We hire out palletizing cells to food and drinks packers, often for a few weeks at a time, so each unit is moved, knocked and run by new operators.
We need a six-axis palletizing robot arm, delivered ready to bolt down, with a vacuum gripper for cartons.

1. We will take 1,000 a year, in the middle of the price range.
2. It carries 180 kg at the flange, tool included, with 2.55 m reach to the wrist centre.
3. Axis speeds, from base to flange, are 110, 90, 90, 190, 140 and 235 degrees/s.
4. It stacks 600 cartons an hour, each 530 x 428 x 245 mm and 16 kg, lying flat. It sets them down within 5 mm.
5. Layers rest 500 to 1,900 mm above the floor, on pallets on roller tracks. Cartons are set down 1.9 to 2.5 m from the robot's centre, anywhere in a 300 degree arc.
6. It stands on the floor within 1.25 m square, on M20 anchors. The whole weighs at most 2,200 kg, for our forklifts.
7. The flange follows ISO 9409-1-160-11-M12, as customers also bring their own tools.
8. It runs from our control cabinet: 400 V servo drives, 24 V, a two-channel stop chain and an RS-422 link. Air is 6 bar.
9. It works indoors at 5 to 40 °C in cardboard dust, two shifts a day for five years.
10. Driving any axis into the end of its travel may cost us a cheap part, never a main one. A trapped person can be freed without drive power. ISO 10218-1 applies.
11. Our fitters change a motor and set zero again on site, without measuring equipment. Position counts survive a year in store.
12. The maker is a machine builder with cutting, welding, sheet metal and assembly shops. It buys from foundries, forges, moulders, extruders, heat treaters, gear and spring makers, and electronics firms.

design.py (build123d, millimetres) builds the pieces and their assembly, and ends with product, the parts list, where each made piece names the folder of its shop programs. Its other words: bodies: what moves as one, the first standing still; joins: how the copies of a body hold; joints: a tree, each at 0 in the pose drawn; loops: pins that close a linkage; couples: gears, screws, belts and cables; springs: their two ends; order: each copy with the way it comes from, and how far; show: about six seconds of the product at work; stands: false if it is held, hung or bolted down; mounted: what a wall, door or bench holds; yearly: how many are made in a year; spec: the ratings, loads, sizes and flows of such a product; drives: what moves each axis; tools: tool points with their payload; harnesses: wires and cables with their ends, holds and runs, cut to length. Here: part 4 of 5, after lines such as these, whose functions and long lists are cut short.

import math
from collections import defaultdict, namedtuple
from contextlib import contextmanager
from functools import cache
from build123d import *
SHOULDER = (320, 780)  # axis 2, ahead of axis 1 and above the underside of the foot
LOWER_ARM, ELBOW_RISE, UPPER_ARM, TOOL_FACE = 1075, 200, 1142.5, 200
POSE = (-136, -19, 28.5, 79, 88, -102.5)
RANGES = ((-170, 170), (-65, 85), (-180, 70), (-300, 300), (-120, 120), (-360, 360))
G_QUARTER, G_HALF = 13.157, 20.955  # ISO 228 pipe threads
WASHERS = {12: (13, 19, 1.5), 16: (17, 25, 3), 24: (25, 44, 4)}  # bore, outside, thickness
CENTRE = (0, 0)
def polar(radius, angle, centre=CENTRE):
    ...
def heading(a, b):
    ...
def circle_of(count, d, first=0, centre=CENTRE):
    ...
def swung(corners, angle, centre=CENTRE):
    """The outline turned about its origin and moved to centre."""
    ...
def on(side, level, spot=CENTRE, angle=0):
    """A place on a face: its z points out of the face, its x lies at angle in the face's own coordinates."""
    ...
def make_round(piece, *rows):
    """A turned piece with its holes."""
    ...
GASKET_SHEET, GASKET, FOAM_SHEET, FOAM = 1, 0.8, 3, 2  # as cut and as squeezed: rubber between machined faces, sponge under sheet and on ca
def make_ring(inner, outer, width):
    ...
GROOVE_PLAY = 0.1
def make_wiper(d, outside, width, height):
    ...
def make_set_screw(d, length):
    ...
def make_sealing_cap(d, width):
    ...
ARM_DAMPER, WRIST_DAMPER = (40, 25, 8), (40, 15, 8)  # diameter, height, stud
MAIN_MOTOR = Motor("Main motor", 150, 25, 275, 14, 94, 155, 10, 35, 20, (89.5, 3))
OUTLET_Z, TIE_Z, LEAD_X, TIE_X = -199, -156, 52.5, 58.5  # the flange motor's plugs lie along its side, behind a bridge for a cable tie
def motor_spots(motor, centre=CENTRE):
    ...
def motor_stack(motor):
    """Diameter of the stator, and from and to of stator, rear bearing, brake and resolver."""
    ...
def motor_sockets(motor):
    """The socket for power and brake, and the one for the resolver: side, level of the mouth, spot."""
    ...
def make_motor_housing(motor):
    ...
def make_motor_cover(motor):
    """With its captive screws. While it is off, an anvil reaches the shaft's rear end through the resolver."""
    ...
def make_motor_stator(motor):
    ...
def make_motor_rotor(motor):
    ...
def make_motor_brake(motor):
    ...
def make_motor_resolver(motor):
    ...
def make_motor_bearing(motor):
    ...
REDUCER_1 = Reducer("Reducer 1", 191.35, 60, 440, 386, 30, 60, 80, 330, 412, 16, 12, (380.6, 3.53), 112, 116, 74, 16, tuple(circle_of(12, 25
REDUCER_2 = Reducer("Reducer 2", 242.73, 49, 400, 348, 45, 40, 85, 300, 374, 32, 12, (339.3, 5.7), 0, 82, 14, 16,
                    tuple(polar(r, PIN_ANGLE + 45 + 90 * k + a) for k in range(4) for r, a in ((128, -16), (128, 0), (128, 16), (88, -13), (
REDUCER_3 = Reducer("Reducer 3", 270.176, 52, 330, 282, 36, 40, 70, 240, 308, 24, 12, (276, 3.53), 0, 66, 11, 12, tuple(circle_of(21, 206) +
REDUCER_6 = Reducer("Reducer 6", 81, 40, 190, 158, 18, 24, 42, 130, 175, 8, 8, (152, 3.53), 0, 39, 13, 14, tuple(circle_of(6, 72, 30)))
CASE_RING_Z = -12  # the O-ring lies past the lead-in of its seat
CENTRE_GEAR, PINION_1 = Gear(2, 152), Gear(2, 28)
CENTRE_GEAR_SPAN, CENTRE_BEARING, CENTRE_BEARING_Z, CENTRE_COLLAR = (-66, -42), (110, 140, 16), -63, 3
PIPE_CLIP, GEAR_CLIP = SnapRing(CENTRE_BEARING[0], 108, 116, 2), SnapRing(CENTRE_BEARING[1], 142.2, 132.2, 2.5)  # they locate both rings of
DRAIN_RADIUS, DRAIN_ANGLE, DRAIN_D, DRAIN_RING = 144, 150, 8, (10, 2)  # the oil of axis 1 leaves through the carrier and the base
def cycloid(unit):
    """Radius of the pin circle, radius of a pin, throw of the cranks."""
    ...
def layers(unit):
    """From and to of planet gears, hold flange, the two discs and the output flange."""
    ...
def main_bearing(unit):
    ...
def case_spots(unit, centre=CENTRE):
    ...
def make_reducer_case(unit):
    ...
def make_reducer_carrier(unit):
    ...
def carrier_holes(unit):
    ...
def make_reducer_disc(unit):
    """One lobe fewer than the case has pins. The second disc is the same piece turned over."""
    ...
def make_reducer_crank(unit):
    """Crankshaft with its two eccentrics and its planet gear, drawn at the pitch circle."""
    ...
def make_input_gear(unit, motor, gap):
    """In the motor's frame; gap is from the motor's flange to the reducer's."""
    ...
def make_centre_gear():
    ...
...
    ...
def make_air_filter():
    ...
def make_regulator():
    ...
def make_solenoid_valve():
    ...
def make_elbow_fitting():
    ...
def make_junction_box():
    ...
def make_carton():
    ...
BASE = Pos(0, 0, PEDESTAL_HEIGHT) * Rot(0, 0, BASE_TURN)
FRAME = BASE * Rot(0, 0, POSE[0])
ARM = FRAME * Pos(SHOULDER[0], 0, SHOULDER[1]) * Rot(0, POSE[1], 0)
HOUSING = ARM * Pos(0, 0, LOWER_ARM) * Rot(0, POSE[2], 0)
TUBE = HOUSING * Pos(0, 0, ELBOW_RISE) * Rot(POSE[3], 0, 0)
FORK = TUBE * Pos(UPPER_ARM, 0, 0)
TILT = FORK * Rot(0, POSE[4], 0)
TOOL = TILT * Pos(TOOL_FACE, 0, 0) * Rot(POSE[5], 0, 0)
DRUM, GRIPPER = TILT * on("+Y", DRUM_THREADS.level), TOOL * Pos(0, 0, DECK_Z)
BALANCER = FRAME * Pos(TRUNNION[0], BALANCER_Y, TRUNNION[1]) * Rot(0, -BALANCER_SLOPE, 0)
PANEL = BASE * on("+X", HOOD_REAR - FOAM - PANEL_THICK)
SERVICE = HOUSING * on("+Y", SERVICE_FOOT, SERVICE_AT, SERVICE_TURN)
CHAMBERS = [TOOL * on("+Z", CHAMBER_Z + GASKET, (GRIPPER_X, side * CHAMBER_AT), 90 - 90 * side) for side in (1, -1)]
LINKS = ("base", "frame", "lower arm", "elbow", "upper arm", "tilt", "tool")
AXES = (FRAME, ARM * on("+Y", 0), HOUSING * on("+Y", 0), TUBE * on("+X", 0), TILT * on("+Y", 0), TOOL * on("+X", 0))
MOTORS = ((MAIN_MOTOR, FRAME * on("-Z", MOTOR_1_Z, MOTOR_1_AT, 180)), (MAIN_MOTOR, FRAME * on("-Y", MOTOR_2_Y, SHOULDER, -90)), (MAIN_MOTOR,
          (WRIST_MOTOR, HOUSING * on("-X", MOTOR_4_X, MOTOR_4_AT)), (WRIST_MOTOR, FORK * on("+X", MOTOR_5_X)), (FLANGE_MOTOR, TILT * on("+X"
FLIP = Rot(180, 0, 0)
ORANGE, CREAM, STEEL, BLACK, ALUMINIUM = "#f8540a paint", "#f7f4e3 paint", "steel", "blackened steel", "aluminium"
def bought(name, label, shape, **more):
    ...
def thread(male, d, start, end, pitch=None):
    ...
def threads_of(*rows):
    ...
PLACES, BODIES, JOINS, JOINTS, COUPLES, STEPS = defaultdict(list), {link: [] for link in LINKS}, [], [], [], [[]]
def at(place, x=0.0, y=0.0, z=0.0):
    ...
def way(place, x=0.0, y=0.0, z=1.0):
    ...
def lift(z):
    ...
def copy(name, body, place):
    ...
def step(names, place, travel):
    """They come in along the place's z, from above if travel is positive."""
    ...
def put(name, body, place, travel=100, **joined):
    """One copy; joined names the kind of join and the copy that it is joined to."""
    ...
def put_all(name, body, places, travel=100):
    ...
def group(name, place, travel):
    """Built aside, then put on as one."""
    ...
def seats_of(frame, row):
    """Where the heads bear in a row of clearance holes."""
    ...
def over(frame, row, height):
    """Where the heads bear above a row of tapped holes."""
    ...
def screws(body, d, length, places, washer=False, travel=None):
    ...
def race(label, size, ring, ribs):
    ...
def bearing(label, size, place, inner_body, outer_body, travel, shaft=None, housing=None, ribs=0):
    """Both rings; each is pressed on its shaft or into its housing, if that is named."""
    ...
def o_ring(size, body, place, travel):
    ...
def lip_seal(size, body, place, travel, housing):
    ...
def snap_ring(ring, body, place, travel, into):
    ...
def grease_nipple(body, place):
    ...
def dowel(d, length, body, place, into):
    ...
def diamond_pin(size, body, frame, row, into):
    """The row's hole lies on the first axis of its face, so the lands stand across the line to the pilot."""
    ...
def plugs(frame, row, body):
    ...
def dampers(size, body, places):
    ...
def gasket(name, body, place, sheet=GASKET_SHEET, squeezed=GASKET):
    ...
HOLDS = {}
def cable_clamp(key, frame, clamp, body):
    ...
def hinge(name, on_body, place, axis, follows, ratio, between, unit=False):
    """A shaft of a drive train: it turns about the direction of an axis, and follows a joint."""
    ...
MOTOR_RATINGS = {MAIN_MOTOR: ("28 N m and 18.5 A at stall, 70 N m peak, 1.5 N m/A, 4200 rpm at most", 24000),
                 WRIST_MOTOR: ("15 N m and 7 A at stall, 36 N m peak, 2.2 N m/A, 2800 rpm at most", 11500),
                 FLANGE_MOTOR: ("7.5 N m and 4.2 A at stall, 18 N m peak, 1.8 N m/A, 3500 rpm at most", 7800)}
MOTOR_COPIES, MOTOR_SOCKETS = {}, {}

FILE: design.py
def servo_motor(number, body, pinion, turned_to=None):
    """The parts of one bought motor, and its pinion, whose copy it gives. The pinion is pressed in before the cover goes on, with the anvil on the shaft, so the bearings take no force."""
    motor, place = MOTORS[number - 1]
    rating, grams = MOTOR_RATINGS[motor]
    _, _, rear, _, resolver = motor_stack(motor)
    parts = [("housing", make_motor_housing, 0.32, ORANGE, body, 0), ("rotor", make_motor_rotor, 0.205, STEEL, f"rotor {number}", 0), ("stator", make_motor_stator, 0.33, "copper", body, 0),
             ("brake", make_motor_brake, 0.108, "zinc steel", body, 0), ("resolver", make_motor_resolver, 0.007, "brass", body, resolver[0]),
             ("bearing", make_motor_bearing, 0.005, STEEL, body, rear[0]), ("bearing", make_motor_bearing, 0.005, STEEL, body, rear[0] - rear[1]),
             ("cover", make_motor_cover, 0.02, ORANGE, body, 0)]
    *names, cover = [copy(bought(f"{motor.name} {part}", f"AC servo motor 400 V {rating}, with 24 V holding brake and resolver", (maker, motor), grams=round(grams * share), finish=finish, material="steel"),
                          owner, turned_to if turned_to and part == "rotor" else place * lift(z)) for part, maker, share, finish, owner, z in parts]
    step(names, place, -100)
    o_ring(motor.o_ring, body, place * lift(3.6 + motor.o_ring[1] / 2), 20)
    pinion = put(pinion, f"rotor {number}", turned_to or place, 50, press=names[1])
    step([cover], place, -30)
    MOTOR_COPIES[number], MOTOR_SOCKETS[number] = names[:2], names[0] if motor == MAIN_MOTOR else cover
    return pinion


def motor_screws(number, body, length):
    motor, place = MOTORS[number - 1]
    screws(body, motor.screw, length, [place * on("-Z", -motor.flange, spot) for spot in motor_spots(motor)])


REDUCER_TORQUES = {REDUCER_1: 3100, REDUCER_2: 5400, REDUCER_3: 4900, REDUCER_6: 490}  # N m, rated
REDUCER_GRAMS = {REDUCER_1: 88000, REDUCER_2: 78000, REDUCER_3: 57000, REDUCER_6: 9300}


def reducer_part(unit, part, shape, share, finish=STEEL, **more):
    label = f"cycloidal reducer {unit.ratio} : 1, {REDUCER_TORQUES[unit]} N m, with main bearings, case {unit.outside}"
    return bought(f"{unit.name} {part}", label, shape, grams=round(REDUCER_GRAMS[unit] * share), finish=finish, material="steel", **more)


def reducer(number, unit, place, case_body, carrier_body):
    """Case, carrier, main bearings, three cranks and two discs, as the joint's angle has turned them; place is the carrier's. Gives the first crank."""
    joint, axis, throw = f"axis {number}", AXES[number - 1], cycloid(unit)[2]
    turn = 1 if carrier_body == LINKS[number] else -1
    _, hold, first, second, out = layers(unit)
    case_angle = -turn * POSE[number - 1] * round(Vector(way(place)).dot(Vector(way(axis))))
    crank_angle = unit.pins * case_angle
    names = [copy(reducer_part(unit, "case", (make_reducer_case, unit), 0.32, ORANGE), case_body, place * Rot(0, 0, case_angle)),
             copy(reducer_part(unit, "carrier", (make_reducer_carrier, unit), 0.36, threads=threads_of(*carrier_holes(unit))), carrier_body, place)]
    names += [copy(reducer_part(unit, "main bearing", (make_ring, *main_bearing(unit)), 0.035), case_body, place * lift(z)) for z in (hold[0], out[0])]
    cranks, sun = [], f"{unit.name} {'centre' if unit.hollow else 'input'} gear-1"
    for k, spot in enumerate(circle_of(3, 2 * unit.cranks), 1):
        cranks.append(copy(reducer_part(unit, "crank", (make_reducer_crank, unit), 0.013), f"crank {number}{k}", place * on("+Z", 0, spot, crank_angle)))
        hinge(f"crank {number}{k}", carrier_body, place * Pos(*spot), axis, joint, -turn * unit.pins, [cranks[-1], sun], True)
    for k, (span, side) in enumerate(((first, -1), (second, 1)), 1):
        middle = place * Pos(*polar(side * throw, crank_angle + 90), sum(span) / 2)
        names.append(copy(reducer_part(unit, "disc", (make_reducer_disc, unit), 0.07), f"disc {number}{k}", middle * FLIP if side > 0 else middle))
        hinge(f"disc {number}{k}", f"crank {number}1", middle * Pos(unit.cranks, 0), axis, f"crank {number}1", -1, [names[-1], cranks[0]], True)
    step(names + cranks, place, 100)
    o_ring(unit.o_ring, case_body, place * lift(CASE_RING_Z), -60)
    return cranks[0]


def case_screws(unit, place, body, length):
    screws(body, unit.screw, length, [place * on("+Z", unit.flange, spot) for spot in case_spots(unit)], washer=unit.screw in WASHERS)


def geared_motor(number, unit, body, gap, turn):
    """A motor with the reducer's input gear in its shaft."""
    motor, place = MOTORS[number - 1]
    gear = servo_motor(number, body, reducer_part(unit, "input gear", (make_input_gear, unit, motor, gap), 0.003))
    hinge(f"rotor {number}", body, place, AXES[number - 1], f"axis {number}", turn * unit.ratio, [gear, f"{unit.name} crank-1"], True)


def meshing(gear, spot, angle, mate, mate_spot):
    """The angle of a tooth of the mate, when a tooth of the gear stands at angle."""
    line = heading(spot, mate_spot)
    return line + 180 + (180 - gear.teeth * (angle - line)) / mate.teeth


def build_pedestal():
    corners = [Pos(x, y) for x, y in ((LEG_AT, LEG_AT), (-LEG_AT, LEG_AT), (-LEG_AT, -LEG_AT), (LEG_AT, -LEG_AT))]
    top = put("Pedestal top", "base", lift(TOP_Z))
    legs = [put("Pedestal leg", "base", corner * lift(SOLE_THICK), -100, weld=top) for corner in corners]  # MAG fillet welds
    for k, (corner, leg) in enumerate(zip(corners, legs)):
        beam = copy("Pedestal beam", "base", Rot(0, 0, 90 * k) * on("+X", -BEAM_LENGTH / 2, (LEG_AT + 8, TOP_Z - BEAM[1] / 2)))
        step([beam], Pos(), -900)
        JOINS.extend([beam, other, "weld"] for other in (leg, legs[(k + 1) % 4], top))
    for k, (corner, leg) in enumerate(zip(corners, legs)):
        put("Pedestal sole", "base", corner, -50, weld=leg)
        put("Pedestal pad", "base", BASE * on("+Z", -PAD_THICK, CENTRE, 45 + 90 * k), 50, weld=top)
    for pad, seat in zip((1, 3), BASE_SEATS[2:]):
        put("Guide sleeve", "base", BASE * Pos(*seat.spot), 30, rests=f"Pedestal pad-{pad}")

def build_axis_1():
    place = BASE * on("-Z", CASE_1_Z)
    put("Base", "base", BASE)
    screws("base", 24, 130, seats_of(BASE, BASE_HOLES[0]), washer=True)
    put("Stop pin", "base", BASE * on("+Z", STOP_SOCKET_TOP, STOP_AT), 110)
    screws("base", 10, 30, [BASE * on("+Y", STOP_AT[1] + SHANK_RADIUS + 30, BASE_JIG_HOLES[3].spots[0])])
    plugs(BASE * DRAIN, OIL_PORT, "base")
    o_ring(DRAIN_RING, "base", BASE * on("+Z", CARRIER_1_Z + 0.375 * DRAIN_RING[1], polar(DRAIN_RADIUS, DRAIN_ANGLE)), 20)
    with group("frame", BASE, 300):
        frame = put("Frame", "frame", FRAME)
        lip_seal(PIPE_SEAL, "frame", FRAME * on("-Z", CHAMBER_TOP + PIPE_SEAL[2]), 180, frame)
        with group("reducer 1", place, 200):
            crank = reducer(1, REDUCER_1, place, "frame", "base")
            o_ring(PIPE_RING, "base", BASE * lift(CARRIER_1_Z + PIPE_RING_ROOM / 2), -20)
            pipe = put("Centre pipe", "base", BASE * lift(CARRIER_1_Z), -200)
            screws("base", 6, 25, seats_of(BASE * lift(CARRIER_1_Z), PIPE_HOLES))
            snap_ring(PIPE_CLIP, "base", BASE * lift(CARRIER_1_Z + PIPE_GROOVES[0] + GROOVE_PLAY), 60, pipe)
            wheel_place = FRAME * on("-Z", CASE_1_Z, CENTRE, meshing(PINION_1, MOTOR_1_AT, 180, CENTRE_GEAR, CENTRE))
            with group("centre gear", place, -90):  # the gear takes its bearing on the bench; then a sleeve presses the inner ring onto the pipe, whose flange stands on the anvil
                wheel = put(reducer_part(REDUCER_1, "centre gear", (make_centre_gear,), 0.1), "centre gear", wheel_place)
                bearing("deep groove ball bearing 61822", CENTRE_BEARING, place * lift(CENTRE_BEARING_Z), "base", "centre gear", -60, pipe, wheel, ribs=2)
                snap_ring(GEAR_CLIP, "centre gear", place * lift(CENTRE_BEARING_Z - GEAR_CLIP.thick), -60, wheel)
            hinge("centre gear", "frame", wheel_place, AXES[0], "axis 1", -REDUCER_1.ratio * PINION_1.teeth / CENTRE_GEAR.teeth, [wheel, crank], True)
            snap_ring(PIPE_CLIP, "base", BASE * lift(CARRIER_1_Z + PIPE_GROOVES[1]), 60, pipe)
            put("Cable guide", "base", BASE * lift(CARRIER_1_Z + PIPE_LENGTH), 50, rests=pipe)
        case_screws(REDUCER_1, FRAME * on("-Z", CASE_1_Z), "frame", 80)
    screws("base", 16, 60, seats_of(BASE, BASE_HOLES[1]), washer=True, travel=450)  # from below, through the pedestal
    motor = MOTORS[0][1]
    with group("motor 1", motor, -400):
        pinion = servo_motor(1, "frame", reducer_part(REDUCER_1, "input gear", (make_axis_1_pinion,), 0.008))
        hinge("rotor 1", "frame", motor, AXES[0], "centre gear", -CENTRE_GEAR.teeth / PINION_1.teeth, [pinion, wheel], True)
    motor_screws(1, "frame", 30)
    plugs(FRAME, FRAME_PLUGS, "frame")


def build_axis_2():
    place = FRAME * on("-Y", CASE_2_Y, SHOULDER)
    for key, clamp in (("axis 1", AXIS_1_CLAMP), ("deck", DECK_CLAMP), ("post", POST_CLAMP)):
        cable_clamp(key, FRAME, clamp, "frame")
    dampers(ARM_DAMPER, "frame", [FRAME * spot for spot in DAMPER_2_PLACES])
    with group("reducer 2", place, 600):
        reducer(2, REDUCER_2, ARM * on("-Y", CASE_2_Y), "frame", "lower arm")
    case_screws(REDUCER_2, place, "frame", 60)
    with group("motor 2", place, -150):
        geared_motor(2, REDUCER_2, "frame", MOTOR_2_Y - CASE_2_Y, 1)
    motor_screws(2, "frame", 30)
    plugs(FRAME, AXIS_2_PLUGS, "frame")
    with group("lower arm", place, 400):
        put("Lower arm", "lower arm", ARM)
        cable_clamp("hub", ARM, HUB_CLAMP, "lower arm")
        cable_clamp("head", ARM, HEAD_CLAMP, "lower arm")
    screws("lower arm", 16, 50, seats_of(ARM, ARM_HOLES[0]), washer=True)


def build_balancer():
    along = lambda x: BALANCER * on("+X", x)
    eye_place, pin_place = BALANCER * on("-Y", 0, (EYE_X, 0)), ARM * on("-Y", EAR_FACE, PIN_AT)
    bush = lambda size: bought(f"Bush {size[0]}", "sintered bronze bush ISO 2795 {} x {} x {}".format(*size), (make_ring, size[0], size[1] + 0.06, size[2]),  # r7 outside
                               material="sintered bronze", finish="bronze")
    # A press tool in the cap's four threads holds the piston at length until the pin and both brackets are in; then the cap goes on.
    with group("balancer", along(0), -750):
        put("Balancer housing", "balancer", BALANCER)
        with group("rod guide", along(0), 250):
            guide = put("Guide tube", "balancer", along(CAN_FRONT))
            put(bush(ROD_BUSH), "balancer", along(CAN_FRONT + GUIDE_TUBE.start), -60, press=guide)
            put(bush(ROD_BUSH), "balancer", along(CAN_FRONT + GUIDE_TUBE.inside[1][1]), 70, press=guide)
            wiper = bought("Rod wiper", "metal-cased rod wiper {} x {} x {}/{} NBR".format(*ROD_WIPER), (make_wiper, *ROD_WIPER), material="rubber NBR", finish="black rubber")
            put(wiper, "balancer", along(CAN_FRONT + GUIDE_FACE - ROD_WIPER[2]), 30, press=guide)
            put(bought("Set screw M6x4", "ISO4026 M6x4", (make_set_screw, 6, 4), finish=BLACK), "balancer", seats_of(along(CAN_FRONT), GREASE_PLUG)[0], 20)
            grease_nipple("balancer", seats_of(along(CAN_FRONT), GUIDE_NIPPLE)[0])
        screws("balancer", 10, 30, seats_of(along(CAN_FRONT), GUIDE_HOLES))
        for k, spring in enumerate(SPRINGS):
            put(spring, "balancer", along(PISTON_X + k * SEAT_STEP), -450)
        with group("piston and rod", along(0), -600):
            put("Pull rod", "pull rod", along(ROD_X))
            put("Piston", "pull rod", along(PISTON_X), -40)
            screws("pull rod", 10, 50, seats_of(along(PISTON_X), PISTON_HOLES))
        with group("rod eye", along(0), 60):
            eye = put("Rod eye", "pull rod", eye_place)
            bearing("sealed spherical roller bearing WS22209", EYE_BEARING, eye_place * lift(-EYE_BEARING[2] / 2), "lower arm", "pull rod", 50, housing=eye)
        cover = BALANCER * on("-X", CAN_REAR)
        put("Balancer cover", "balancer", cover)
        screws("balancer", 10, 30, seats_of(cover, COVER_HOLES[0]))
        for side in (eye_place, eye_place * FLIP):
            put("Eye spacer", "lower arm", side * lift(EYE_BEARING[2] / 2), 40)
    put("Link pin", "lower arm", pin_place, 200)
    screws("lower arm", 8, 20, seats_of(pin_place, LINK_PIN_HOLES))
    for side, sign in (("+Y", 1), ("-Y", -1)):
        place = FRAME * on(side, BALANCER_Y + sign * TRUNNION_HALF, TRUNNION)
        with group(f"bracket {side}", place, 80):
            bracket = put("Trunnion bracket", "frame", place)
            put(bush(TRUNNION_BUSH), "frame", place, -50, press=bracket)
            grease_nipple("frame", seats_of(place, NIPPLE_HOLE)[0])
        screws("frame", 16, 60, seats_of(place, BRACKET_HOLES[0]))
    put("Balancer cap", "balancer", cover * lift(COVER_THICK))
    screws("balancer", 10, 20, seats_of(cover * lift(COVER_THICK), CAP_HOLES))
    lengths, slopes = zip(*(balancer_line(lean) for lean in range(RANGES[1][0], RANGES[1][1] + 1)))
    JOINTS.append({"name": "balancer swing", "type": "hinge", "on": "frame", "moves": "balancer", "at": at(BALANCER), "axis": way(eye_place),
                   "range": [min(slopes) - BALANCER_SLOPE, max(slopes) - BALANCER_SLOPE]})
    JOINTS.append({"name": "balancer stroke", "type": "slide", "on": "balancer", "moves": "pull rod", "at": at(along(CAN_FRONT)), "axis": way(along(0)),
                   "range": [min(lengths) - EYE_X, max(lengths) - EYE_X]})


def shim(size, body, place, travel):
    label = "laminated shim ring {} x {} x {}, peeled to set the preload".format(*size)
    put(bought(f"Shim {round(size[0])}", label, (make_ring, *size), material="steel", finish=STEEL), body, place, travel)


def key_in(body, place, key, shaft):
    name = bought(f"Key {key.width}x{key.length}", f"parallel key DIN 6885 A {key.width} x {key.height} x {key.length}", (make_key, key), material="steel", finish=STEEL)
    new = copy(name, body, place * Pos(key.d / 2 - key.depth, 0, key.z))
    step([new], place * on("+X", 0), 30)
    JOINS.append([new, shaft, "press"])


def build_elbow():
    place, rearward = HOUSING * on("-Y", CASE_3_Y), lambda spot, angle=0, x=GEAR_WALL: HOUSING * on("-X", x, spot, angle)
    slow_angle = meshing(STAGE_3[1], TUBE_AT, POSE[3], STAGE_3[0], SLOW_AT)
    fast_angle = meshing(STAGE_2[1], SLOW_AT, slow_angle, STAGE_2[0], FAST_AT)
    pinion_angle = meshing(STAGE_1[1], FAST_AT, fast_angle, STAGE_1[0], MOTOR_4_AT)
    shafts = (("Fast", rearward(FAST_AT, fast_angle), FAST_BEARING, "cylindrical roller bearing, clearance C3, NJ203", FAST_KEY, -1),
              ("Slow", rearward(SLOW_AT, slow_angle), SLOW_BEARING, "cylindrical roller bearing, clearance C3, NJ304", SLOW_KEY, 1))

    def outer_ring(shaft, shoulder, travel, **joined):
        """These bearings come apart: the outer ring keeps the rollers, and the shaft slides in with its inner rings."""
        _, stand, size, label, *_ = shaft
        put(race(label, size, "outer", 1), "elbow", stand * shoulder, travel, **joined)

    with group("upper arm", place, -300):
        housing = put("Elbow housing", "elbow", HOUSING)
        bearing("angular contact ball bearing 71832", FRONT_BEARING, rearward(TUBE_AT, x=FRONT_BEARING_X + FRONT_BEARING[2]), "upper arm", "elbow", -60, "Upper arm tube-1", housing)
        lip_seal(FRONT_SEAL, "elbow", rearward(TUBE_AT, x=BARREL_FRONT), -40, housing)
        with group("tube", rearward(TUBE_AT), -560):
            tube = put("Upper arm tube", "upper arm", TUBE)
            diamond_pin(TUBE_WHEEL_PIN, "upper arm", TUBE, TUBE_JIG_HOLES[3], tube)
            dowel(10, 24, "upper arm", over(TUBE, TUBE_JIG_HOLES[1], -13)[0], tube)
        bearing("angular contact ball bearing 71828", REAR_BEARING, rearward(TUBE_AT) * lift(-REAR_BEARING[2] - TUBE_SHIM[2]), "upper arm", "elbow", 150, tube, housing)
        shim(TUBE_SHIM, "upper arm", rearward(TUBE_AT) * lift(-TUBE_SHIM[2]), 150)
        dowel(*CUP_DOWEL, "elbow", over(HOUSING, CUP_PINS[0], -CUP_PINS[0].depth)[0], housing)
        with group("front cup", rearward(SLOW_AT), 140):
            cup = put("Bearing cup", "elbow", rearward(SLOW_AT, CUP_ANGLE))
            outer_ring(shafts[1], FLIP, -40, press=cup)
        outer_ring(shafts[0], FLIP, -140, press=housing)
        wheel = put("Tube wheel", "upper arm", rearward(TUBE_AT, POSE[3]), 130)
        screws("upper arm", 8, 55, seats_of(rearward(TUBE_AT, POSE[3]), TUBE_WHEEL_HOLES[0]))
        for name, stand, size, label, key, side in shafts:
            body = f"{name.lower()} shaft"
            with group(body, stand, 140):
                shaft = put(f"{name} shaft", body, stand)
                key_in(body, stand, key, shaft)
                put(f"{name} wheel", body, stand, 60 * side, press=shaft)
                for shoulder in (FLIP, lift(GEAR_ROOM)):
                    put(race(label, size, "inner", 1), body, stand * shoulder, 30, press=shaft)
        outer_ring(shafts[0], lift(GEAR_ROOM + END_FLOAT), 30)
        with group("rear cup", rearward(SLOW_AT), 40):
            cup = put("Bearing cup", "elbow", HOUSING * on("+X", COVER_WALL - END_FLOAT, SLOW_AT, CUP_ANGLE))
            outer_ring(shafts[1], lift(GEAR_ROOM + END_FLOAT), -40, press=cup)
        hinge("slow shaft", "elbow", rearward(SLOW_AT), AXES[3], "axis 4", -STAGE_3[1].teeth / STAGE_3[0].teeth, ["Slow shaft-1", wheel])
        hinge("fast shaft", "elbow", rearward(FAST_AT), AXES[3], "slow shaft", -STAGE_2[1].teeth / STAGE_2[0].teeth, ["Fast shaft-1", "Slow wheel-1"])
        for spot in over(HOUSING, ELBOW_HOLES[2], -10):
            dowel(6, 20, "elbow", spot, housing)
        with group("axis 4 cover", rearward(TUBE_AT), 100):
            cover = put("Axis 4 cover", "elbow", HOUSING)  # it carries bearings, so it lies metal on metal, on a film of flange sealant that isn't drawn
            lip_seal(REAR_SEAL, "elbow", HOUSING * on("+X", COVER_WALL - AXIS_4_COVER_SEATS[2].depth, TUBE_AT), 70, cover)
            dowel(*CUP_DOWEL, "elbow", over(HOUSING, CUP_PINS[1], -CUP_PINS[1].depth)[0], cover)
        screws("elbow", 6, 25, over(HOUSING, ELBOW_HOLES[1], AXIS_4_COVER_HOLES[1].depth))
        motor = MOTORS[3][1]
        with group("motor 4", motor, -450):
            pinion = servo_motor(4, "elbow", "Axis 4 pinion", rearward(MOTOR_4_AT, pinion_angle, MOTOR_4_X))
            hinge("rotor 4", "elbow", motor, AXES[3], "fast shaft", -STAGE_1[1].teeth / STAGE_1[0].teeth, [pinion, "Fast wheel-1"])
        motor_screws(4, "elbow", 25)
        with group("reducer 3", place, 120):
            reducer(3, REDUCER_3, ARM * on("-Y", CASE_3_Y, ELBOW), "elbow", "lower arm")
        case_screws(REDUCER_3, place, "elbow", 60)
        with group("motor 3", place, -300):
            geared_motor(3, REDUCER_3, "elbow", MOTOR_3_Y - CASE_3_Y, -1)
        motor_screws(3, "elbow", 25)
        plugs(HOUSING, ELBOW_PLUG, "elbow")
        plugs(HOUSING, ELBOW_DRAIN, "elbow")
        plugs(HOUSING, AXIS_3_PLUGS, "elbow")
        dampers(ARM_DAMPER, "elbow", [HOUSING * spot for spot in DAMPER_3_PLACES])
        for key, clamp in (("web", WEB_CLAMP), ("barrel", BARREL_CLAMP), ("rear", REAR_CLAMP)):
            cable_clamp(key, HOUSING, clamp, "elbow")
    screws("lower arm", 12, 50, seats_of(ARM, ARM_HOLES[1]))


def build_axis_6():
    place, plate = TILT * on("+X", CASE_6_X), TILT * on("+X", MOTOR_6_X)
    housing = put("Tilt housing", "tilt", TILT)
    with group("motor 6", place, 220):
        geared_motor(6, REDUCER_6, "tilt", CASE_6_X - MOTOR_6_X, 1)
        put("Motor plate", "tilt", plate, 50)
        motor_screws(6, "tilt", 16)
        o_ring(PLATE_RING, "tilt", plate * lift(PLATE_GROOVE[1] / 2), -180)
    screws("tilt", 6, 16, seats_of(plate, MOTOR_PLATE_HOLES[0]))
    with group("reducer 6", place, 60):
        reducer(6, REDUCER_6, TOOL * on("+X", CASE_6_X - TOOL_FACE), "tilt", "tool")
    case_screws(REDUCER_6, place, "tilt", 40)
    for port in AXIS_6_PORTS:
        plugs(TILT * port, OIL_PORT, "tilt")
    flange = put("Tool flange", "tool", AXES[5], 40)
    screws("tool", 14, 25, seats_of(AXES[5], TOOL_FLANGE_HOLES[2]))
    return housing, flange

def build_wrist():
    right, left = (lambda spot, angle=0: FORK * on("-Y", 0, spot, angle)), TILT * on("+Y", 0)
    idler_angle = meshing(WHEEL_5, CENTRE, -POSE[4], IDLER_5, IDLER_AT)
    pinion_place = right(PINION_5_AT, meshing(IDLER_5, IDLER_AT, idler_angle, PINION_5, PINION_5_AT))
    label = f"planetary bevel gearbox {ANGLE_RATIO} : 1, size 160, with hollow output, 400 N m, 650 N m peak"
    angle_gear = lambda part, maker, grams, **more: bought(f"Angle gear {part}", label, (maker,), grams=grams, material="steel", finish=STEEL, **more)
    motor = MOTORS[4][1]
    with group("wrist", motor, 260):
        fork = put("Wrist fork", "upper arm", FORK)
        lip_seal(TILT_SEAL, "upper arm", FORK * on("-Y", TILT_SEAL_Y), 70, fork)
        lip_seal(PINION_SEAL, "upper arm", FORK * on("-Y", PINION_SEAL_Y, PINION_5_AT), 70, fork)
        lip_seal(SUPPORT_SEAL, "upper arm", FORK * on("+Y", SUPPORT_SEAL_Y), 70, fork)
        dampers(WRIST_DAMPER, "upper arm", [FORK * place for place in DAMPER_5_PLACES])
        cable_clamp("cheek", FORK, CHEEK_CLAMP, "upper arm")
        with group("axis 6 unit", motor, 260):
            build_axis_6()
        with group("tilt wheel", right(CENTRE), 90):
            wheel = put("Tilt wheel", "tilt", right(CENTRE, -POSE[4]))  # its hub is bolted on dry, and holds 2,600 N m by friction
            dowel(10, 24, "tilt", over(right(CENTRE, -POSE[4]), TILT_WHEEL_HOLES[1], -13)[0], wheel)
            bearing("taper roller bearing 32918", TILT_BEARING, right(CENTRE) * lift(-GEAR_FLOOR - TILT_BEARING[2]), "tilt", "upper arm", -60, wheel, fork)
        screws("tilt", 10, 70, over(TILT, TILT_HOLES[3], TILT_WHEEL_HOLES[0].depth))
        cap = bought("Sealing cap", "sealing cap VK {} x {} NBR".format(*WHEEL_CAP), (make_sealing_cap, *WHEEL_CAP), material="rubber NBR", finish="black rubber")
        put(cap, "tilt", right(CENTRE) * lift(SPAN_5[1] - WHEEL_CAP[1] - 1), 30, press=wheel)  # keeps the oil from the screws' holes
        with group("support bearing", left, 50):
            trunnion = put("Hollow trunnion", "tilt", left)
            shim(TILT_SHIM, "tilt", left * lift(SUPPORT_Y), -40)
            bearing("sealed and greased angular contact ball bearing 71914", SUPPORT_BEARING, left * lift(SUPPORT_Y - SUPPORT_BEARING[2]), "tilt", "upper arm", -40, trunnion, fork)
        screws("tilt", 6, 35, seats_of(left, TRUNNION_5_HOLES))
        put("Cable drum", "tilt", DRUM, 40)
        screws("tilt", 4, 10, over(left, DRUM_THREADS, DRUM_FLANGE))
        case = copy(angle_gear("case", make_angle_gear_case, 8500, threads=threads_of(MOTOR_5_HOLES)), "upper arm", FORK)
        output = copy(angle_gear("output", make_angle_gear_output, 3000), "pinion 5", pinion_place)
        diamond_pin(ANGLE_PIN, "upper arm", FORK, ANGLE_DOWEL, fork)
        step([case, output], motor, -280)
        with group("pinion 5", pinion_place, 220):
            pinion = put("Axis 5 pinion", "pinion 5", pinion_place, press=output)
            bearing("cylindrical roller bearing, clearance C3, NU2209", PINION_BEARING, pinion_place * lift(-GEAR_FLOOR - PINION_BEARING[2]), "pinion 5", "upper arm", -170, pinion, fork)
            key_in("pinion 5", pinion_place, PINION_5_KEY, pinion)
        screws("upper arm", 8, 30, over(FORK, FORK_HOLES[2], ANGLE_FLANGE))  # only now, with the pinion in both bores
        with group("motor 5", motor, -200):
            worm = servo_motor(5, "upper arm", angle_gear("input", make_angle_gear_input, 700))
        motor_screws(5, "upper arm", 25)
        with group("idler", pinion_place, 100):
            idler = put("Idler", "idler", right(IDLER_AT, idler_angle))
            bearing("double row full complement roller bearing SL014914", IDLER_BEARING, right(IDLER_AT) * lift(IDLER_PAD), "upper arm", "idler", -50, housing=idler)
            put("Idler sleeve", "upper arm", right(IDLER_AT), 60)
            put("Idler axle", "upper arm", right(JOURNAL_AT), 100, press=fork)
        screws("upper arm", 12, 100, seats_of(right(JOURNAL_AT), AXLE_HOLE))
        hinge("idler", "upper arm", right(IDLER_AT), AXES[4], "axis 5", -WHEEL_5.teeth / IDLER_5.teeth, [idler, wheel])
        hinge("pinion 5", "upper arm", pinion_place, AXES[4], "idler", -IDLER_5.teeth / PINION_5.teeth, [pinion, idler])
        hinge("rotor 5", "upper arm", motor, motor, "pinion 5", ANGLE_RATIO, [worm, output], True)
        gasket("Wrist gasket", "upper arm", FORK * on("-Y", GEAR_FACE))
        put("Wrist gear cover", "upper arm", FORK * on("-Y", GEAR_FACE - GASKET), 40)
        screws("upper arm", 6, 20, over(FORK, FORK_HOLES[3], GASKET + COVER_FLANGE))
        plugs(FORK * on("-Y", GEAR_FACE - GASKET), WRIST_PLUG, "upper arm")
    for k in range(0, len(WRIST_SPOTS), 3):
        screws("upper arm", 12, 50, over(FORK, FORK_HOLES[0], TUBE_FLANGE)[k:k + 3], washer=True)


def bulkhead(kind, body, place, wall):
    label, d, bore_d = {"Round socket": ("M23 panel socket, 12 pins", 23, 14), "Air coupling": ("push-in bulkhead coupling for 10 and 12 mm hose", 20, 6)}[kind]
    put(bought(kind, label, (make_bulkhead, d, bore_d), material="brass", finish="nickel", threads=[thread(True, 20, (0, 0, 0), (0, 0, -16), 1.5)]), body, place, 30)
    nut = bought("Panel nut", "lock nut M20 x 1.5", (make_panel_nut, 20, 26, 6), material="brass", finish="nickel", threads=[thread(False, 20, (0, 0, 6), (0, 0, 0), 1.5)])
    put(nut, body, place * lift(-wall) * FLIP, 25)


def build_electrics():
    standoff = bought("Standoff", f"STANDOFF M4x{STANDOFF}", (make_standoff,))
    board = BASE * on("+Z", BOSS_TOP, SMB_AT)
    put("Measurement board", "base", board, 220)
    screws("base", 4, 10, [board * on("+Z", BOARD_THICK, spot) for spot in SMB_SPOTS], travel=220)
    battery = BASE * on("+Z", BOSS_TOP, BATTERY_AT)
    put(bought("Battery", "lithium primary battery pack 7.2 V with fuse and diode", (make_battery,), grams=120, material="ABS", finish="blue plastic"), "base", battery, 220)
    screws("base", 4, 10, [battery * on("+Z", 2, spot) for spot in BATTERY_SPOTS], travel=220)
    gland, wall = bought("Cable gland", "split cable gland IP54 with gel insert for a loose bundle, and flange gasket", (make_cable_gland,), material="PA6", finish="black plastic"), BASE * on("-X", TUNNEL_WALL[0], GLAND_AT)
    HOLDS["gland"] = {"by": put(gland, "base", wall, 120), "at": at(wall, z=GLAND_THICK / 2), "along": way(wall, z=-1)}
    screws("base", 6, 35, over(BASE, GLAND_HOLES, GLAND_THICK))
    cable_clamp("base", BASE, BASE_CLAMP, "base")
    stud = bought("Earth stud", "earthing stud M6 with toothed collar, for a ring lug and lock nut", (make_round, EARTH_STUD), material="brass", finish="brass",
                  threads=[thread(True, 6, (0, 0, 0), (0, 0, EARTH_STUD.start))])
    put(stud, "base", seats_of(BASE, EARTH_HOLE)[0], 220)
    gasket("Plate gasket", "base", BASE * on("-X", HOOD_REAR, CENTRE, 180), FOAM_SHEET, FOAM)
    with group("connector plate", PANEL, -80):
        plate = put("Connector plate", "base", PANEL)
        socket = PANEL * on("-Z", 0, POWER_AT)
        put(bought("Power socket", "heavy-duty bulkhead connector size 24 B, 500 V, modules of 12 x 40 A and 24 x 16 A, and earth", (make_power_socket,), grams=330, material="aluminium", finish="grey paint"), "base", socket, 40)
        screws("base", 4, 8, [socket * on("+Z", 4, spot) for spot in POWER_SPOTS])
        for kind, spot in (("Round socket", SIGNAL_AT), ("Round socket", TOOL_SOCKET_AT), ("Air coupling", AIR_AT)):
            bulkhead(kind, "base", PANEL * on("-Z", 0, spot), PANEL_THICK)
        for spot in swung(RELEASE_SPOTS, 0, RELEASE_AT):
            put(standoff, "base", PANEL * Pos(*spot), -30, press=plate)
        button = bought("Brake button", "sealed push button M16, IP67, one changeover contact 24 V 3 A, with guard collar and gasket", (make_brake_button,), grams=14,
                        material="aluminium", finish="black plastic", threads=[thread(True, BUTTON_D, (0, 0, 0), (0, 0, -12), 1)])
        nut = bought("Button nut", "lock nut M16 x 1", (make_panel_nut, BUTTON_D, 19, 4), material="brass", finish="nickel", threads=[thread(False, BUTTON_D, (0, 0, 4), (0, 0, 0), 1)])
        for spot in swung(BUTTONS, 0, RELEASE_AT):
            put(button, "base", PANEL * on("-Z", 0, spot), 40)
            put(nut, "base", PANEL * on("+Z", PANEL_THICK, spot, 30), 30)
        sign = PANEL * on("-Z", 0, SIGN_AT)
        label = "printed aluminium sign: a released arm may drop or rise, so first sling it from a forklift or strap it down, whichever keeps it off the person"
        put(bought("Brake sign", label, (make_brake_sign,), material="aluminium", finish="#f6c40c paint"), "base", sign, 40)
        screws("base", 4, 8, [sign * on("+Z", SIGN_THICK, spot) for spot in SIGN_SPOTS])
        board = PANEL * Pos(*RELEASE_AT, STANDOFF)
        put("Brake release board", "base", board, 40)
        screws("base", 4, 10, [board * on("+Z", BOARD_THICK, spot) for spot in RELEASE_SPOTS])
    screws("base", 6, 14, over(BASE, BASE_JIG_HOLES[0], FOAM + PANEL_THICK))


def build_dress():
    put("Hose rail", "elbow", HOUSING, 80)
    screws("elbow", 10, 25, seats_of(HOUSING, RAIL_HOLES[0]))
    for key, clamp in RAIL_CLAMPS.items():
        cable_clamp(key, HOUSING, clamp, "elbow")
    cable_clamp("tube", TUBE, TUBE_CLAMP, "upper arm")
    gasket("Hatch gasket", "upper arm", TUBE * on("+Y", HATCH_Y, HATCH_AT), FOAM_SHEET, FOAM)
    with group("service plate", SERVICE, 300):
        put("Service plate", "elbow", SERVICE)
        bulkhead("Air coupling", "elbow", SERVICE * on("+Z", SERVICE_HEIGHT, SERVICE_AIR_AT), SERVICE_THICK)
        box = bought("Service box", "round junction box with two M12 sockets", (make_service_box,), grams=380, material="aluminium", finish=ALUMINIUM)
        put(box, "elbow", SERVICE * on("+Z", SERVICE_HEIGHT, SERVICE_BOX_AT), 60)
        screws("elbow", 5, 10, over(SERVICE, SERVICE_THREADS, 5))
    screws("elbow", 8, 16, seats_of(SERVICE, SERVICE_HOLES[0]))
    hatch = TUBE * on("+Y", HATCH_Y + FOAM, HATCH_AT)
    with group("hatch", hatch, 70):
        put("Tube hatch", "upper arm", hatch)
        cable_clamp("hatch", TUBE, HATCH_CLAMP, "upper arm")
    screws("upper arm", 6, 16, over(TUBE, TUBE_HOLES[0], FOAM + HATCH_THICK))


def close_covers():
    put("Bottom plate", "base", BASE * on("-Z", FOOT_RELIEF), 80)
    screws("base", 6, 14, over(BASE, BOTTOM_THREADS, BOTTOM_THICK))
    gasket("Lid gasket", "base", BASE * lift(HOOD_TOP), FOAM_SHEET, FOAM)
    put("Hood lid", "base", BASE * lift(HOOD_TOP + FOAM), 40)
    screws("base", 6, 14, over(BASE, BASE_HOLES[2], FOAM + LID_THICK))
    hood = HOUSING * on("-X", COVER_REAR, TUBE_AT, HOOD_ENTRY)
    put("Cable hood", "elbow", hood)
    screws("elbow", 6, 75, seats_of(hood, CABLE_HOOD_HOLES[0]))
    cover = FORK * on("+Y", CABLE_FACE + GASKET)
    gasket("Cheek gasket", "upper arm", FORK * on("+Y", CABLE_FACE))
    put("Wrist cable cover", "upper arm", cover, 50)
    screws("upper arm", 6, 20, over(FORK, FORK_HOLES[4], GASKET + COVER_FLANGE))
    for key, clamp in zip(("wrist", "wrist air"), CROWN_CLAMPS):
        cable_clamp(key, cover, clamp, "upper arm")
    gasket("Tilt gasket", "tilt", TILT * on("-X", TILT_REAR))
    put("Tilt cover", "tilt", TILT * on("-X", TILT_REAR - GASKET), 90)
    screws("tilt", 6, 20, over(TILT, TILT_HOLES[2], GASKET + TILT_COVER_HOLES[0].depth))


UNITS = {}


def pneumatic(name, label, maker, grams, finish, place):
    new = put(bought(name, label, (maker,), grams=grams, material="aluminium", finish=finish), "tool", place, 60)
    screws("tool", 5, 12, [place * on("+Z", 4, spot) for spot in UNIT_SPOTS])
    UNITS[new] = place


def build_gripper():
    dowel(12, 24, "tool", over(AXES[5], TOOL_FLANGE_HOLES[1], -12)[0], "Tool flange-1")
    with group("spine", AXES[5], 50):
        put("Gripper spine", "tool", TOOL)
        put("Gripper adapter", "tool", AXES[5], -40)
        screws("tool", 10, 35, seats_of(AXES[5], ADAPTER_HOLES[1]))
    screws("tool", 12, 30, seats_of(AXES[5], ADAPTER_HOLES[0]))
    with group("suction deck", TOOL, -250):
        put("Gripper deck", "tool", GRIPPER)
        for chamber, ahead in zip(CHAMBERS, (1, -1)):
            put("Chamber gasket", "tool", chamber * lift(-(GASKET + GASKET_SHEET) / 2), 30)
            put("Vacuum chamber", "tool", chamber)
            screws("tool", 6, 20, over(chamber, CHAMBER_HOLES[0], GASKET + DECK_THICK))
            station = lambda spot, height=CHAMBER_HEIGHT: chamber * on("+Z", height, (ahead * spot[0], spot[1]), 90 - 90 * ahead)
            pneumatic("Ejector", "multi-stage vacuum ejector, 6 bar, with non-return valve, silencer and flange gasket", make_ejector, 820, "#e9edf5 plastic", station(EJECTOR_AT))
            pneumatic("Vacuum switch", "vacuum switch 24 V PNP with flange gasket", make_vacuum_switch, 90, "#22263a plastic", station(SWITCH_AT))
            pneumatic("Air filter", "compressed air filter G1/4", make_air_filter, 140, "#3c8fe0 plastic", station(FILTER_AT))
            pneumatic("Solenoid valve", "twin 2/2 solenoid valve 24 V 4 W: suction normally open, blow-off normally closed", make_solenoid_valve, 380, "#dfe6ee plastic",
                      station(LOW_STATIONS[0], LOW_HEIGHT))
            fitting = bought("Elbow fitting", "push-in swivel elbow G1/4 for 8 mm hose", (make_elbow_fitting,), material="brass", finish="nickel", threads=[thread(True, G_QUARTER, (0, 0, 0), (0, 0, -8))])
            UNITS[put(fitting, "tool", station(VALVE_AT, LOW_HEIGHT), 30)] = station(VALVE_AT, LOW_HEIGHT)
            plugs(chamber, CHAMBER_HOLES[4]._replace(spots=[(-ahead * SWITCH_AT[0], SWITCH_AT[1])]), "tool")
        pneumatic("Regulator", "pressure regulator G1/2 with two outlets", make_regulator, 450, "#2a2d33 plastic", CHAMBERS[0] * on("+Z", CHAMBER_HEIGHT, REGULATOR_AT))
        cup = bought("Suction cup", "bellows suction cup 52 with G1/4 self-closing valve", (make_suction_cup,), grams=38, material="silicone", finish="#dde2ea plastic",
                     threads=[thread(True, G_QUARTER, (0, 0, 0), (0, 0, -9))])
        cups = put_all(cup, "tool", [TOOL * on("-Z", DECK_Z, spot) for spot in DECK_HOLES[2].spots], 30)
    screws("tool", 10, 30, over(TOOL, SPINE_HOLES[1], DECK_THICK))
    box = bought("Junction box", "stainless terminal box with M12 and M8 sockets", (make_junction_box,), grams=3900, material="stainless steel", finish="stainless steel")
    put(box, "tool", TOOL * Pos(JUNCTION_X, 0, CHAMBER_Z + SPINE), 200)
    screws("tool", 8, 20, over(TOOL, SPINE_HOLES[2], 3))
    for key, clamp in zip(("spine", "spine air"), SPINE_CLAMPS):
        cable_clamp(key, TOOL, clamp, "tool")
    carton = bought("Carton", "filled carton", (make_carton,), grams=16000, material="card", finish="#dcae72 paint", prop=True)
    for side in (1, -1):
        put(carton, "tool", TOOL * Pos(CARTON_X, side * (CARTON[1] / 2 + 1), CARTON_TOP - CARTON[2]), -100)


for number, (axis, angle, limits) in enumerate(zip(AXES, POSE, RANGES), 1):
    JOINTS.append({"name": f"axis {number}", "type": "hinge", "on": LINKS[number - 1], "moves": LINKS[number], "at": at(axis), "axis": way(axis), "range": [v - angle for v in limits]})
for build in (build_pedestal, build_axis_1, build_axis_2, build_elbow, build_wrist, build_balancer, build_electrics, build_dress, close_covers, build_gripper):
    build()


# ---------------------------------------------------------------- wiring
# The drives, the 24 V supply and the two-channel stop chain stand in the cabinet. Its two contactors in series cut the phases and RELEASE, the brakes' only feed.
# Power socket: 400 V phases of six drives, at rated torque 13.5, 18 and 15 A (47 A peak) for motors 1 to 3, 6 A (16 A) for 4 and 5, 4.2 A (10 A) for 6;
# RELEASE, 24 V and 4.5 A; and MANUAL, 24 V for the brake buttons, live only while the cabinet's key switch is held. Its earth goes to a stud in the base and to each motor.
# Brake release board: a changeover button, a fuse and a suppressor for each brake, from J2; the coils' other ends lie on 0 V.
# Signal socket: 24 V, 0.15 A and RS-422 for the measurement board, which excites and reads the resolvers at J3 and J4; a 7.2 V battery backs it at J2.
# Tool socket: 24 V, 0.7 A, four valve outputs and two vacuum switch inputs, by way of the service box and the junction box. Air coupling: 6 bar for the ejectors.
# Each motor has one plug for phases, earth and brake, and one for its screened resolver cable.
# Each phase is a sheathed and screened single-core torsion cable, which bends and twists more freely than a cable of four cores; the screens are earthed in the power socket's housing.
# Braid gathers the harness inside the castings only: outside them it runs in a closed PUR hose.
ROUND_PINS, FLAT_PINS = (1, 2, 6, 3, 4, 5), (1, 2, 5, 6, 4, 8)  # U, V, W, earth and brake
FEEDS = [("4", 13.5, 0.9, "M23 6", "M12 8", ROUND_PINS), ("4", 18, 0.9, "M23 6", "M12 8", ROUND_PINS), ("4", 15, 0.9, "M23 6", "M12 8", ROUND_PINS),
         ("1", 6, 0.6, "M17 7", "M12 8", ROUND_PINS), ("1", 6, 0.6, "M17 7", "M12 8", ROUND_PINS),
         ("0.75", 4.2, 0.45, "Mini-Fit 2x4", "Micro-Fit 2x4", FLAT_PINS)]  # mm2 and A of the phases, A of the brake, power plug (600 V or more), resolver plug
PHASE_D = {"4": 6.2, "1": 4.3, "0.75": 4}
CORE_COLOURS = ("white", "brown", "green", "yellow", "grey", "pink", "blue", "red")
TOOL_NETS = ("TOOL24V", "TOOL0V", "VALVE1", "VALVE2", "BLOW1", "BLOW2", "VACUUM1", "VACUUM2")
LENGTHS = {
    ("power", "base"): 210, ("brakes", "base"): 285, ("tool", "base"): 275, ("air", "base"): 250, ("resolvers 1", "base"): 245, ("resolvers 2", "base"): 220,
    ("power", "release"): 180, ("base", "gland"): 76, ("gland", "axis 1"): 850, ("axis 1", "post"): 640, ("post", "motor 1"): 355, ("axis 1", "motor 2"): 700, ("axis 1", "deck"): 335,
    ("deck", "hub"): 865, ("hub", "head"): 1020, ("head", "web"): 990, ("web", "barrel"): 570, ("motor 1", "drive 1"): 145, ("motor 1", "resolver 1"): 125,
    ("motor 2", "drive 2"): 105, ("motor 2", "resolver 2"): 140, ("barrel", "drive 3"): 430, ("barrel", "resolver 3"): 415, ("barrel", "drive 4"): 325,
    ("barrel", "resolver 4"): 370, ("hatch", "drive 5"): 305, ("hatch", "resolver 5"): 335, ("motor 6", "drive 6"): 35, ("motor 6", "resolver 6"): 38,
    ("blow-off hose 1 in", "blow-off hose 1 out"): 86, ("blow-off hose 2 in", "blow-off hose 2 out"): 86,
    ("barrel", "service"): 725, ("service", "service box"): 90, ("service", "service air"): 285, ("barrel", "rear"): 660, ("rear", "hatch"): 945,
    ("hatch", "cheek"): 750, ("cheek", "drum"): 520, ("drum", "motor 6"): 228, ("signal", "link"): 170, ("battery", "backup"): 145,
    ("dress", "rail rear"): 1115, ("spine", "valves"): 365, ("feed hose 1 in", "feed hose 1 out"): 170, ("valve hose 1 in", "valve hose 1 out"): 205,
    ("ejector hose 1 in", "ejector hose 1 out"): 435, ("valve lead 1 in", "valve lead 1 out"): 150, ("switch lead 1 in", "switch lead 1 out"): 170,
    ("feed hose 2 in", "feed hose 2 out"): 930, ("valve hose 2 in", "valve hose 2 out"): 205, ("ejector hose 2 in", "ejector hose 2 out"): 435,
    ("valve lead 2 in", "valve lead 2 out"): 150, ("switch lead 2 in", "switch lead 2 out"): 170, ("rail rear", "rail middle"): 520,
    ("rail middle", "rail front"): 580, ("spine air", "regulator"): 555, ("spine", "switches"): 745, ("rail front", "wrist"): 1630, ("wrist", "spine"): 1560,
    ("rail air", "wrist air"): 1500, ("wrist air", "spine air"): 1420, ("supply", "rail foot"): 970, ("rail foot", "rail air"): 620, ("power", "earth"): 175,
}


def end(on_copy, by, place, **more):
    """A cable's end: it leaves along the place's z."""
    row = list(Vector(way(place)).cross(Vector(more["exit"]))) if "exit" in more else way(place, 1, 0, 0)
    return {"on": on_copy, "by": by, "at": at(place), "out": way(place), "row": row} | more


def motor_ends(number, **more):
    motor, place = MOTORS[number - 1]
    return {f"{kind} {number}": end(MOTOR_SOCKETS[number], by, place * on(*socket, 90), keyed=f"label M{number}", **more)
            for kind, by, socket in zip(("drive", "resolver"), FEEDS[number - 1][3:], motor_sockets(motor))}


def via(frame, *points):
    return [at(frame, *p) for p in points]


def run(start, finish, points=(), cover=None):
    return {"via": [start, LENGTHS[start, finish], *points, finish]} | ({"cover": cover} if cover else {})


def harness(name, ends, runs, cables=(), wires=(), holds=None, **more):
    used = {key: HOLDS[key] for r in runs for key in (r["via"][0], r["via"][-1]) if key in HOLDS}
    return {"name": name, "ends": ends, "holds": used | (holds or {}), "runs": runs, "wires": list(wires), "cables": list(cables)} | more


def cable(kind, d, start, finish, nets, first=(1, 1), amps=0.1):
    return {"kind": kind, "d": d, "from": start, "to": finish, "cores": [[net, str(first[0] + k), str(first[1] + k), CORE_COLOURS[k], amps] for k, net in enumerate(nets)]}

def m8_lead(start, finish, nets):
    """Pins to IEC 61076-2-104 and IEC 60947-5-2: 1 is +24 V, 3 is 0 V, 4 the signal and 2 a second signal."""
    colours = {1: "brown", 2: "white", 3: "blue", 4: "black"}
    return {"kind": "3x0.25 cable", "d": 4, "from": start, "to": finish, "cores": [[net, str(pin), str(pin), colours[pin], 0.2] for pin, net in nets.items()]}


def hose(d, start, finish):
    return {"kind": f"blue PU hose {d}x{round(0.68 * d)}", "d": d, "from": start, "to": finish}


def arm_harness():
    power_pins = {str(k + 1): at(PANEL, POWER_AT[0] + 10 * (k // 3 - 4), POWER_AT[1] + 10 * (k % 3 - 1), 18) for k in range(28)}
    ends = {"power": end("Power socket-1", "ferrule", PANEL * Pos(*POWER_AT, 18), pins=power_pins),
            "earth": end("Earth stud-1", "ring M6", seats_of(BASE, EARTH_HOLE)[0] * on("-X", 0, (0, EARTH_STUD.outside[1][1]), 90)),
            "tool": end("Round socket-2", "solder", PANEL * Pos(*TOOL_SOCKET_AT, 16), pitch=2.2), "air": end("Air coupling-1", "fitting", PANEL * Pos(*AIR_AT, 16)),
            "release": {"board": "Brake release board-1", "ref": "J1"}, "brakes": {"board": "Brake release board-1", "ref": "J2"},
            "resolvers 1": {"board": "Measurement board-1", "ref": "J3"}, "resolvers 2": {"board": "Measurement board-1", "ref": "J4"},
            **motor_ends(1, exit=way(FRAME)), **motor_ends(2), **motor_ends(3, exit=way(HOUSING)), **motor_ends(4, exit=way(HOUSING, 0, 1, 0)), **motor_ends(5), **motor_ends(6),
            "service box": end("Service box-1", "M12 8", service_socket(0)),
            "service air": end("Air coupling-2", "fitting", SERVICE * on("-Z", SERVICE_HEIGHT - 16, SERVICE_AIR_AT))}
    round_hub = [(*polar(r, a, SHOULDER),) for r, a in ((272, -80), (285, -50), (280, -20), (255, 10), (222, 40))]
    round_head = [polar(r, a, ELBOW) for r, a in ((202, 180), (210, 150), (214, 120), (214, 90), (214, 60), (212, 30), (206, 0))]
    rolling_loop, wound, middle = [polar(48, a, (-170, -2)) for a in range(270, 45, -45)], DRUM_RADIUS + 6.2, DRUM_HEIGHT / 2
    runs = [run("power", "base", cover="ties"), run("brakes", "base", cover="sleeve"), *(run(key, "base") for key in ("tool", "air", "resolvers 1", "resolvers 2")), run("power", "release"), run("power", "earth"),
            run("base", "gland", cover="braid"), run("gland", "axis 1", via(BASE, (-300, 0, 59), (-100, 0, 55), (-18, 0, 110), (0, 0, 220), (0, 0, 400)), "braid"),
            run("axis 1", "post", via(FRAME, (-18, 18, 535), (-75, 19, 505), (-180, 18, 462), (-262, 40, 460), (-270, 105, 500), (-262, 120, 580), (-220, 115, 660)), "sleeve"),
            run("post", "motor 1", via(FRAME, (-212, 118, 830), (-165, 140, 915)), "sleeve"),
            run("axis 1", "motor 2", via(FRAME, (18, -10, 550), (62, -42, 535), (100, -45, 492), (135, -15, 484), (162, 30, 480), (168, 90, 478), (172, 180, 474), (215, 280, 468)), "orange sleeve"),
            *(run(f"motor {k}", f"{kind} {k}", cover=cover if kind == "drive" else None) for k, cover in ((1, "sleeve"), (2, "orange sleeve"), (6, None)) for kind in ("drive", "resolver")),
            run("axis 1", "deck", via(FRAME, (10, -10, 552), (58, -52, 572), (122, -96, 522)), "sleeve"),
            run("deck", "hub", via(FRAME, *((x, -99, z) for x, z in round_hub)), "sleeve"),
            run("hub", "head", via(ARM, (70, -120, 212), (55, -185, 275), (70, -235, 400), (-15, -250, 600), (-30, -240, 740), (-18, -205, 825), (-60, -200, 880), (-125, -199, 920)), "sleeve"),
            run("head", "web", via(ARM, *((x, -198 + 7 * k, z) for k, (x, z) in enumerate(round_head))), "sleeve"),
            run("web", "barrel", via(HOUSING, (152, -128, -145), (160, -70, -165), (215, 10, -115), (252, 80, -25), (260, 135, 65)), "sleeve"),
            run("barrel", "drive 3", via(HOUSING, (260, 164, 215), (245, 205, 225), (200, 215, 175), (135, 185, 125)), "sleeve"),
            run("barrel", "resolver 3", via(HOUSING, (268, 169, 220), (254, 218, 222), (205, 232, 168), (130, 205, 110))),
            run("barrel", "drive 4", via(HOUSING, (256, 169, 235), (242, 245, 270), (212, 268, 255)), "sleeve"),
            run("barrel", "resolver 4", via(HOUSING, (266, 169, 240), (258, 255, 255), (215, 278, 228))),
            run("barrel", "service", via(HOUSING, (282, 154, 225), (336, 168, 205), (398, 160, 10), (385, 125, -135), (295, 105, -210)), "orange sleeve"),
            run("service", "service box"), run("service", "service air", via(SERVICE, (-30, 100, 110), (20, 60, 62), (46, 46, 85))),
            run("barrel", "rear", via(HOUSING, (237, 148, 200), (192, 152, 160), (60, 175, 125), (-110, 190, 92), (-215, 180, 95)), "sleeve"),
            run("rear", "hatch", via(HOUSING, (-255, 60, 168), (-255, 10, 195), (-200, 0, 200), (0, 0, 200)) + via(TUBE, (250, 20, 0), (350, 60, 0)), "braid"),
            run("hatch", "drive 5", via(TUBE, (470, 70, -15), (440, 48, -50), (385, 22, -58), (358, 6, -36)), "sleeve"),
            run("hatch", "resolver 5", via(TUBE, (476, 70, 18), (445, 42, 58), (390, 14, 68), (360, 4, 42))),
            run("hatch", "cheek", via(TUBE, (500, 70, 0), (650, 71, 0)) + via(FORK, (-390, 72, 0), (-300, 76, 2), (-230, 88, 6), (-150, 127, 10), (-100, 129, 6), (-78, 129, -22)), "braid"),
            run("cheek", "drum", via(FORK, *((x, 131, z) for x, z in rolling_loop), (-80, 134, wound)) + via(DRUM, *((*polar(wound, DRUM_TIE - a), middle) for a in range(210, 0, -35))), "braid"),
            run("drum", "motor 6", via(DRUM, (*polar(38, DRUM_TIE + 40), middle), (*polar(22, DRUM_TIE + 85), 7), (*polar(4, DRUM_TIE + 170), -18)) + via(TILT, (-6, 72, 0)), "braid")]
    wires = [[net, f"power.{25 + k}", f"release.{k + 1}", f"0.75 mm2 {colour} flex", amps] for k, (net, colour, amps) in enumerate((("RELEASE", "red", 4.5), ("GND", "blue", 4.5), ("MANUAL", "white", 0.9)))]
    wires.append(["PE", "power.28", "earth.1", "4 mm2 green-yellow flex", 0])
    cables = [cable("8x0.25 robot cable", 5.8, "tool", "service box", TOOL_NETS, amps=0.7), hose(10, "air", "service air")]
    for k, (size, amps, brake_amps, _, _, pins) in enumerate(FEEDS, 1):
        for n, (phase, colour) in enumerate((("U", "brown"), ("V", "black"), ("W", "grey"))):
            core = [f"{phase}{k}", str(4 * k - 3 + n), str(pins[n]), colour, amps]
            cables.append({"kind": f"1x{size} screened robot cable 600 V", "d": PHASE_D[size], "from": "power", "to": f"drive {k}", "cores": [core]})
        wires.append(["PE", f"power.{4 * k}", f"drive {k}.{pins[3]}", f"{size} mm2 green-yellow flex 600 V", 0])
        brake = [[f"BRAKE{k}", str(k), str(pins[4]), "red", brake_amps], ["GND", str(k + 6), str(pins[5]), "blue", brake_amps]]
        cables.append({"kind": "2x0.25 robot cable", "d": 4.2, "from": "brakes", "to": f"drive {k}", "cores": brake})
        bank, first = (k + 2) // 3, 7 * ((k - 1) % 3) + 1
        cables.append(cable("6x0.14 screened robot cable", 4.4, f"resolvers {bank}", f"resolver {k}", (f"EXC{bank}", "GND", f"SIN{k}", "MID", f"COS{k}", "MID"), (first, 1), 0.02))
        cables[-1]["cores"].append(["GND", str(first + 6), "7", "screen", 0])
    holds = {"service": {"at": at(HOUSING, 235, 100, -218), "along": way(HOUSING, -1, 0, 0)}, "hatch": HOLDS["hatch"] | {"after": "@hatch"},
             "motor 1": {"at": at(FRAME, -112, 176, 830), "along": way(FRAME, 0, 0, -1)}, "motor 2": {"at": at(FRAME, 305, 330, 530), "along": way(FRAME, 1, 0.3, 2)},
             "drum": {"tie": "Cable drum-1", "at": at(DRUM, *polar(wound, DRUM_TIE), middle), "along": way(DRUM, *polar(1, DRUM_TIE + 90), 0)},
             "motor 6": {"tie": MOTOR_COPIES[6][0], "at": at(MOTORS[5][1], TIE_X, 0, TIE_Z), "along": way(MOTORS[5][1], z=-1)}}
    return harness("Arm", ends, runs, cables, wires, holds, after="@service plate")


def service_socket(k):
    return SERVICE * Pos(*SERVICE_BOX_AT, SERVICE_HEIGHT + 22) * Rot(0, 0, SERVICE_SOCKETS[k]) * on("+X", 64)


def board_leads():
    signal = {"signal": end("Round socket-1", "solder", PANEL * Pos(*SIGNAL_AT, 16), pitch=2.2), "link": {"board": "Measurement board-1", "ref": "J1"}}
    battery = {"battery": end("Battery-1", "lead", BASE * Pos(*BATTERY_AT, BOSS_TOP) * on("-Y", -20, (20, 11)), pitch=2.5), "backup": {"board": "Measurement board-1", "ref": "J2"}}
    return [harness("Serial link", signal, [run("signal", "link")], [cable("6x0.14 screened cable", 4.4, "signal", "link", ("+24V", "GND", "TXP", "TXN", "RXP", "RXN"))], after="@connector plate"),
            harness("Battery lead", battery, [run("battery", "backup", via(BASE, (-548, -180, 85)), "twisted")],
                    wires=[["BATT", "battery.1", "backup.1", "AWG24 red", 0.05], ["GND", "battery.2", "backup.2", "AWG24 black", 0.05]], after="Battery-1")]


def junction_socket(side, level, spot):
    return TOOL * Pos(JUNCTION_X, 0, CHAMBER_Z + SPINE) * on(side, level, spot)


def wrist_loop(x):
    """The slack that axes 5 and 6 take up lies ahead of the wrist."""
    return via(FORK, (30, 190, 140), (230, 130, 170), (400, 70, 40)) + via(TOOL, (x - 60, -360, 140), (x - 10, -180, 190), (x, -66, 90))


def dress_pack():
    ends = {"dress": end("Service box-1", "M12 8", service_socket(1)), "valves": end("Junction box-1", "M12 8", junction_socket("-X", -JUNCTION_BOX[0] / 2, (80, 60))),
            "switches": end("Junction box-1", "M12 4", junction_socket("+Z", JUNCTION_BOX[2], (-120, 80)))}
    runs = [run("dress", "rail rear", via(HOUSING, (90, 215, -125), (-92, 232, 20), (-262, 215, 224), (-390, 130, 380)), "conduit 22"),
            run("rail rear", "rail middle", via(HOUSING, (-375, -25, 520), (-290, -45, 510), (-130, 10, 455)), "conduit 22"),
            run("rail middle", "rail front", via(HOUSING, (130, 10, 455), (225, -75, 535), (290, -75, 630), (322, -15, 647)), "conduit 22"),
            run("rail front", "wrist", via(HOUSING, (335, 130, 480), (391, 175, 325), (500, 175, 210), (622, 180, 137), (774, 190, 139)) + via(FORK, (-250, 70, -160), (-180, 160, -80)), "conduit 22"),
            run("wrist", "spine", wrist_loop(85), "conduit 22"),
            run("spine", "valves", via(TOOL, (85, -45, -80), (85, 20, -88), (92, 70, -30), (105, 80, 35))),
            run("spine", "switches", via(TOOL, (80, -45, -84), (80, 30, -92), (88, 120, 0), (105, 170, 120), (160, 140, 235), (235, 100, 255)))]  # the white lead runs in the conduit as far as the spine
    cables = [cable("6x0.25 robot cable", 5, "dress", "valves", TOOL_NETS[:6], amps=0.7), cable("white 2x0.25 robot cable", 5, "dress", "switches", TOOL_NETS[6:], (7, 1))]
    air = {"supply": end("Air coupling-2", "fitting", SERVICE * on("+Z", SERVICE_HEIGHT + 24, SERVICE_AIR_AT), exit=way(HOUSING, -1, 0, 0)), "regulator": end("Regulator-1", "fitting", UNITS["Regulator-1"] * on("-X", -25, (0, 45)))}
    loops = [run("supply", "rail foot", via(HOUSING, (0, 215, -190), (-110, 270, -100), (-69, 275, 76), (60, 280, 230), (170, 150, 370))),
             run("rail foot", "rail air", via(HOUSING, (350, -20, 395), (470, -20, 450), (420, -50, 590), (330, -35, 590))),
             run("rail air", "wrist air", via(HOUSING, (325, 110, 425), (400, 205, 320), (510, 205, 225), (630, 210, 150), (780, 230, 160)) + via(FORK, (-220, 80, -185), (-130, 150, -110))),
             run("wrist air", "spine air", wrist_loop(135)),
             run("spine air", "regulator", via(TOOL, (143, -25, -85), (143, 30, -98), (155, 130, -40), (195, 235, 10)))]
    return [harness("Tool cable", ends, runs, cables), harness("Tool air", air, loops, [hose(12, "supply", "regulator")])]
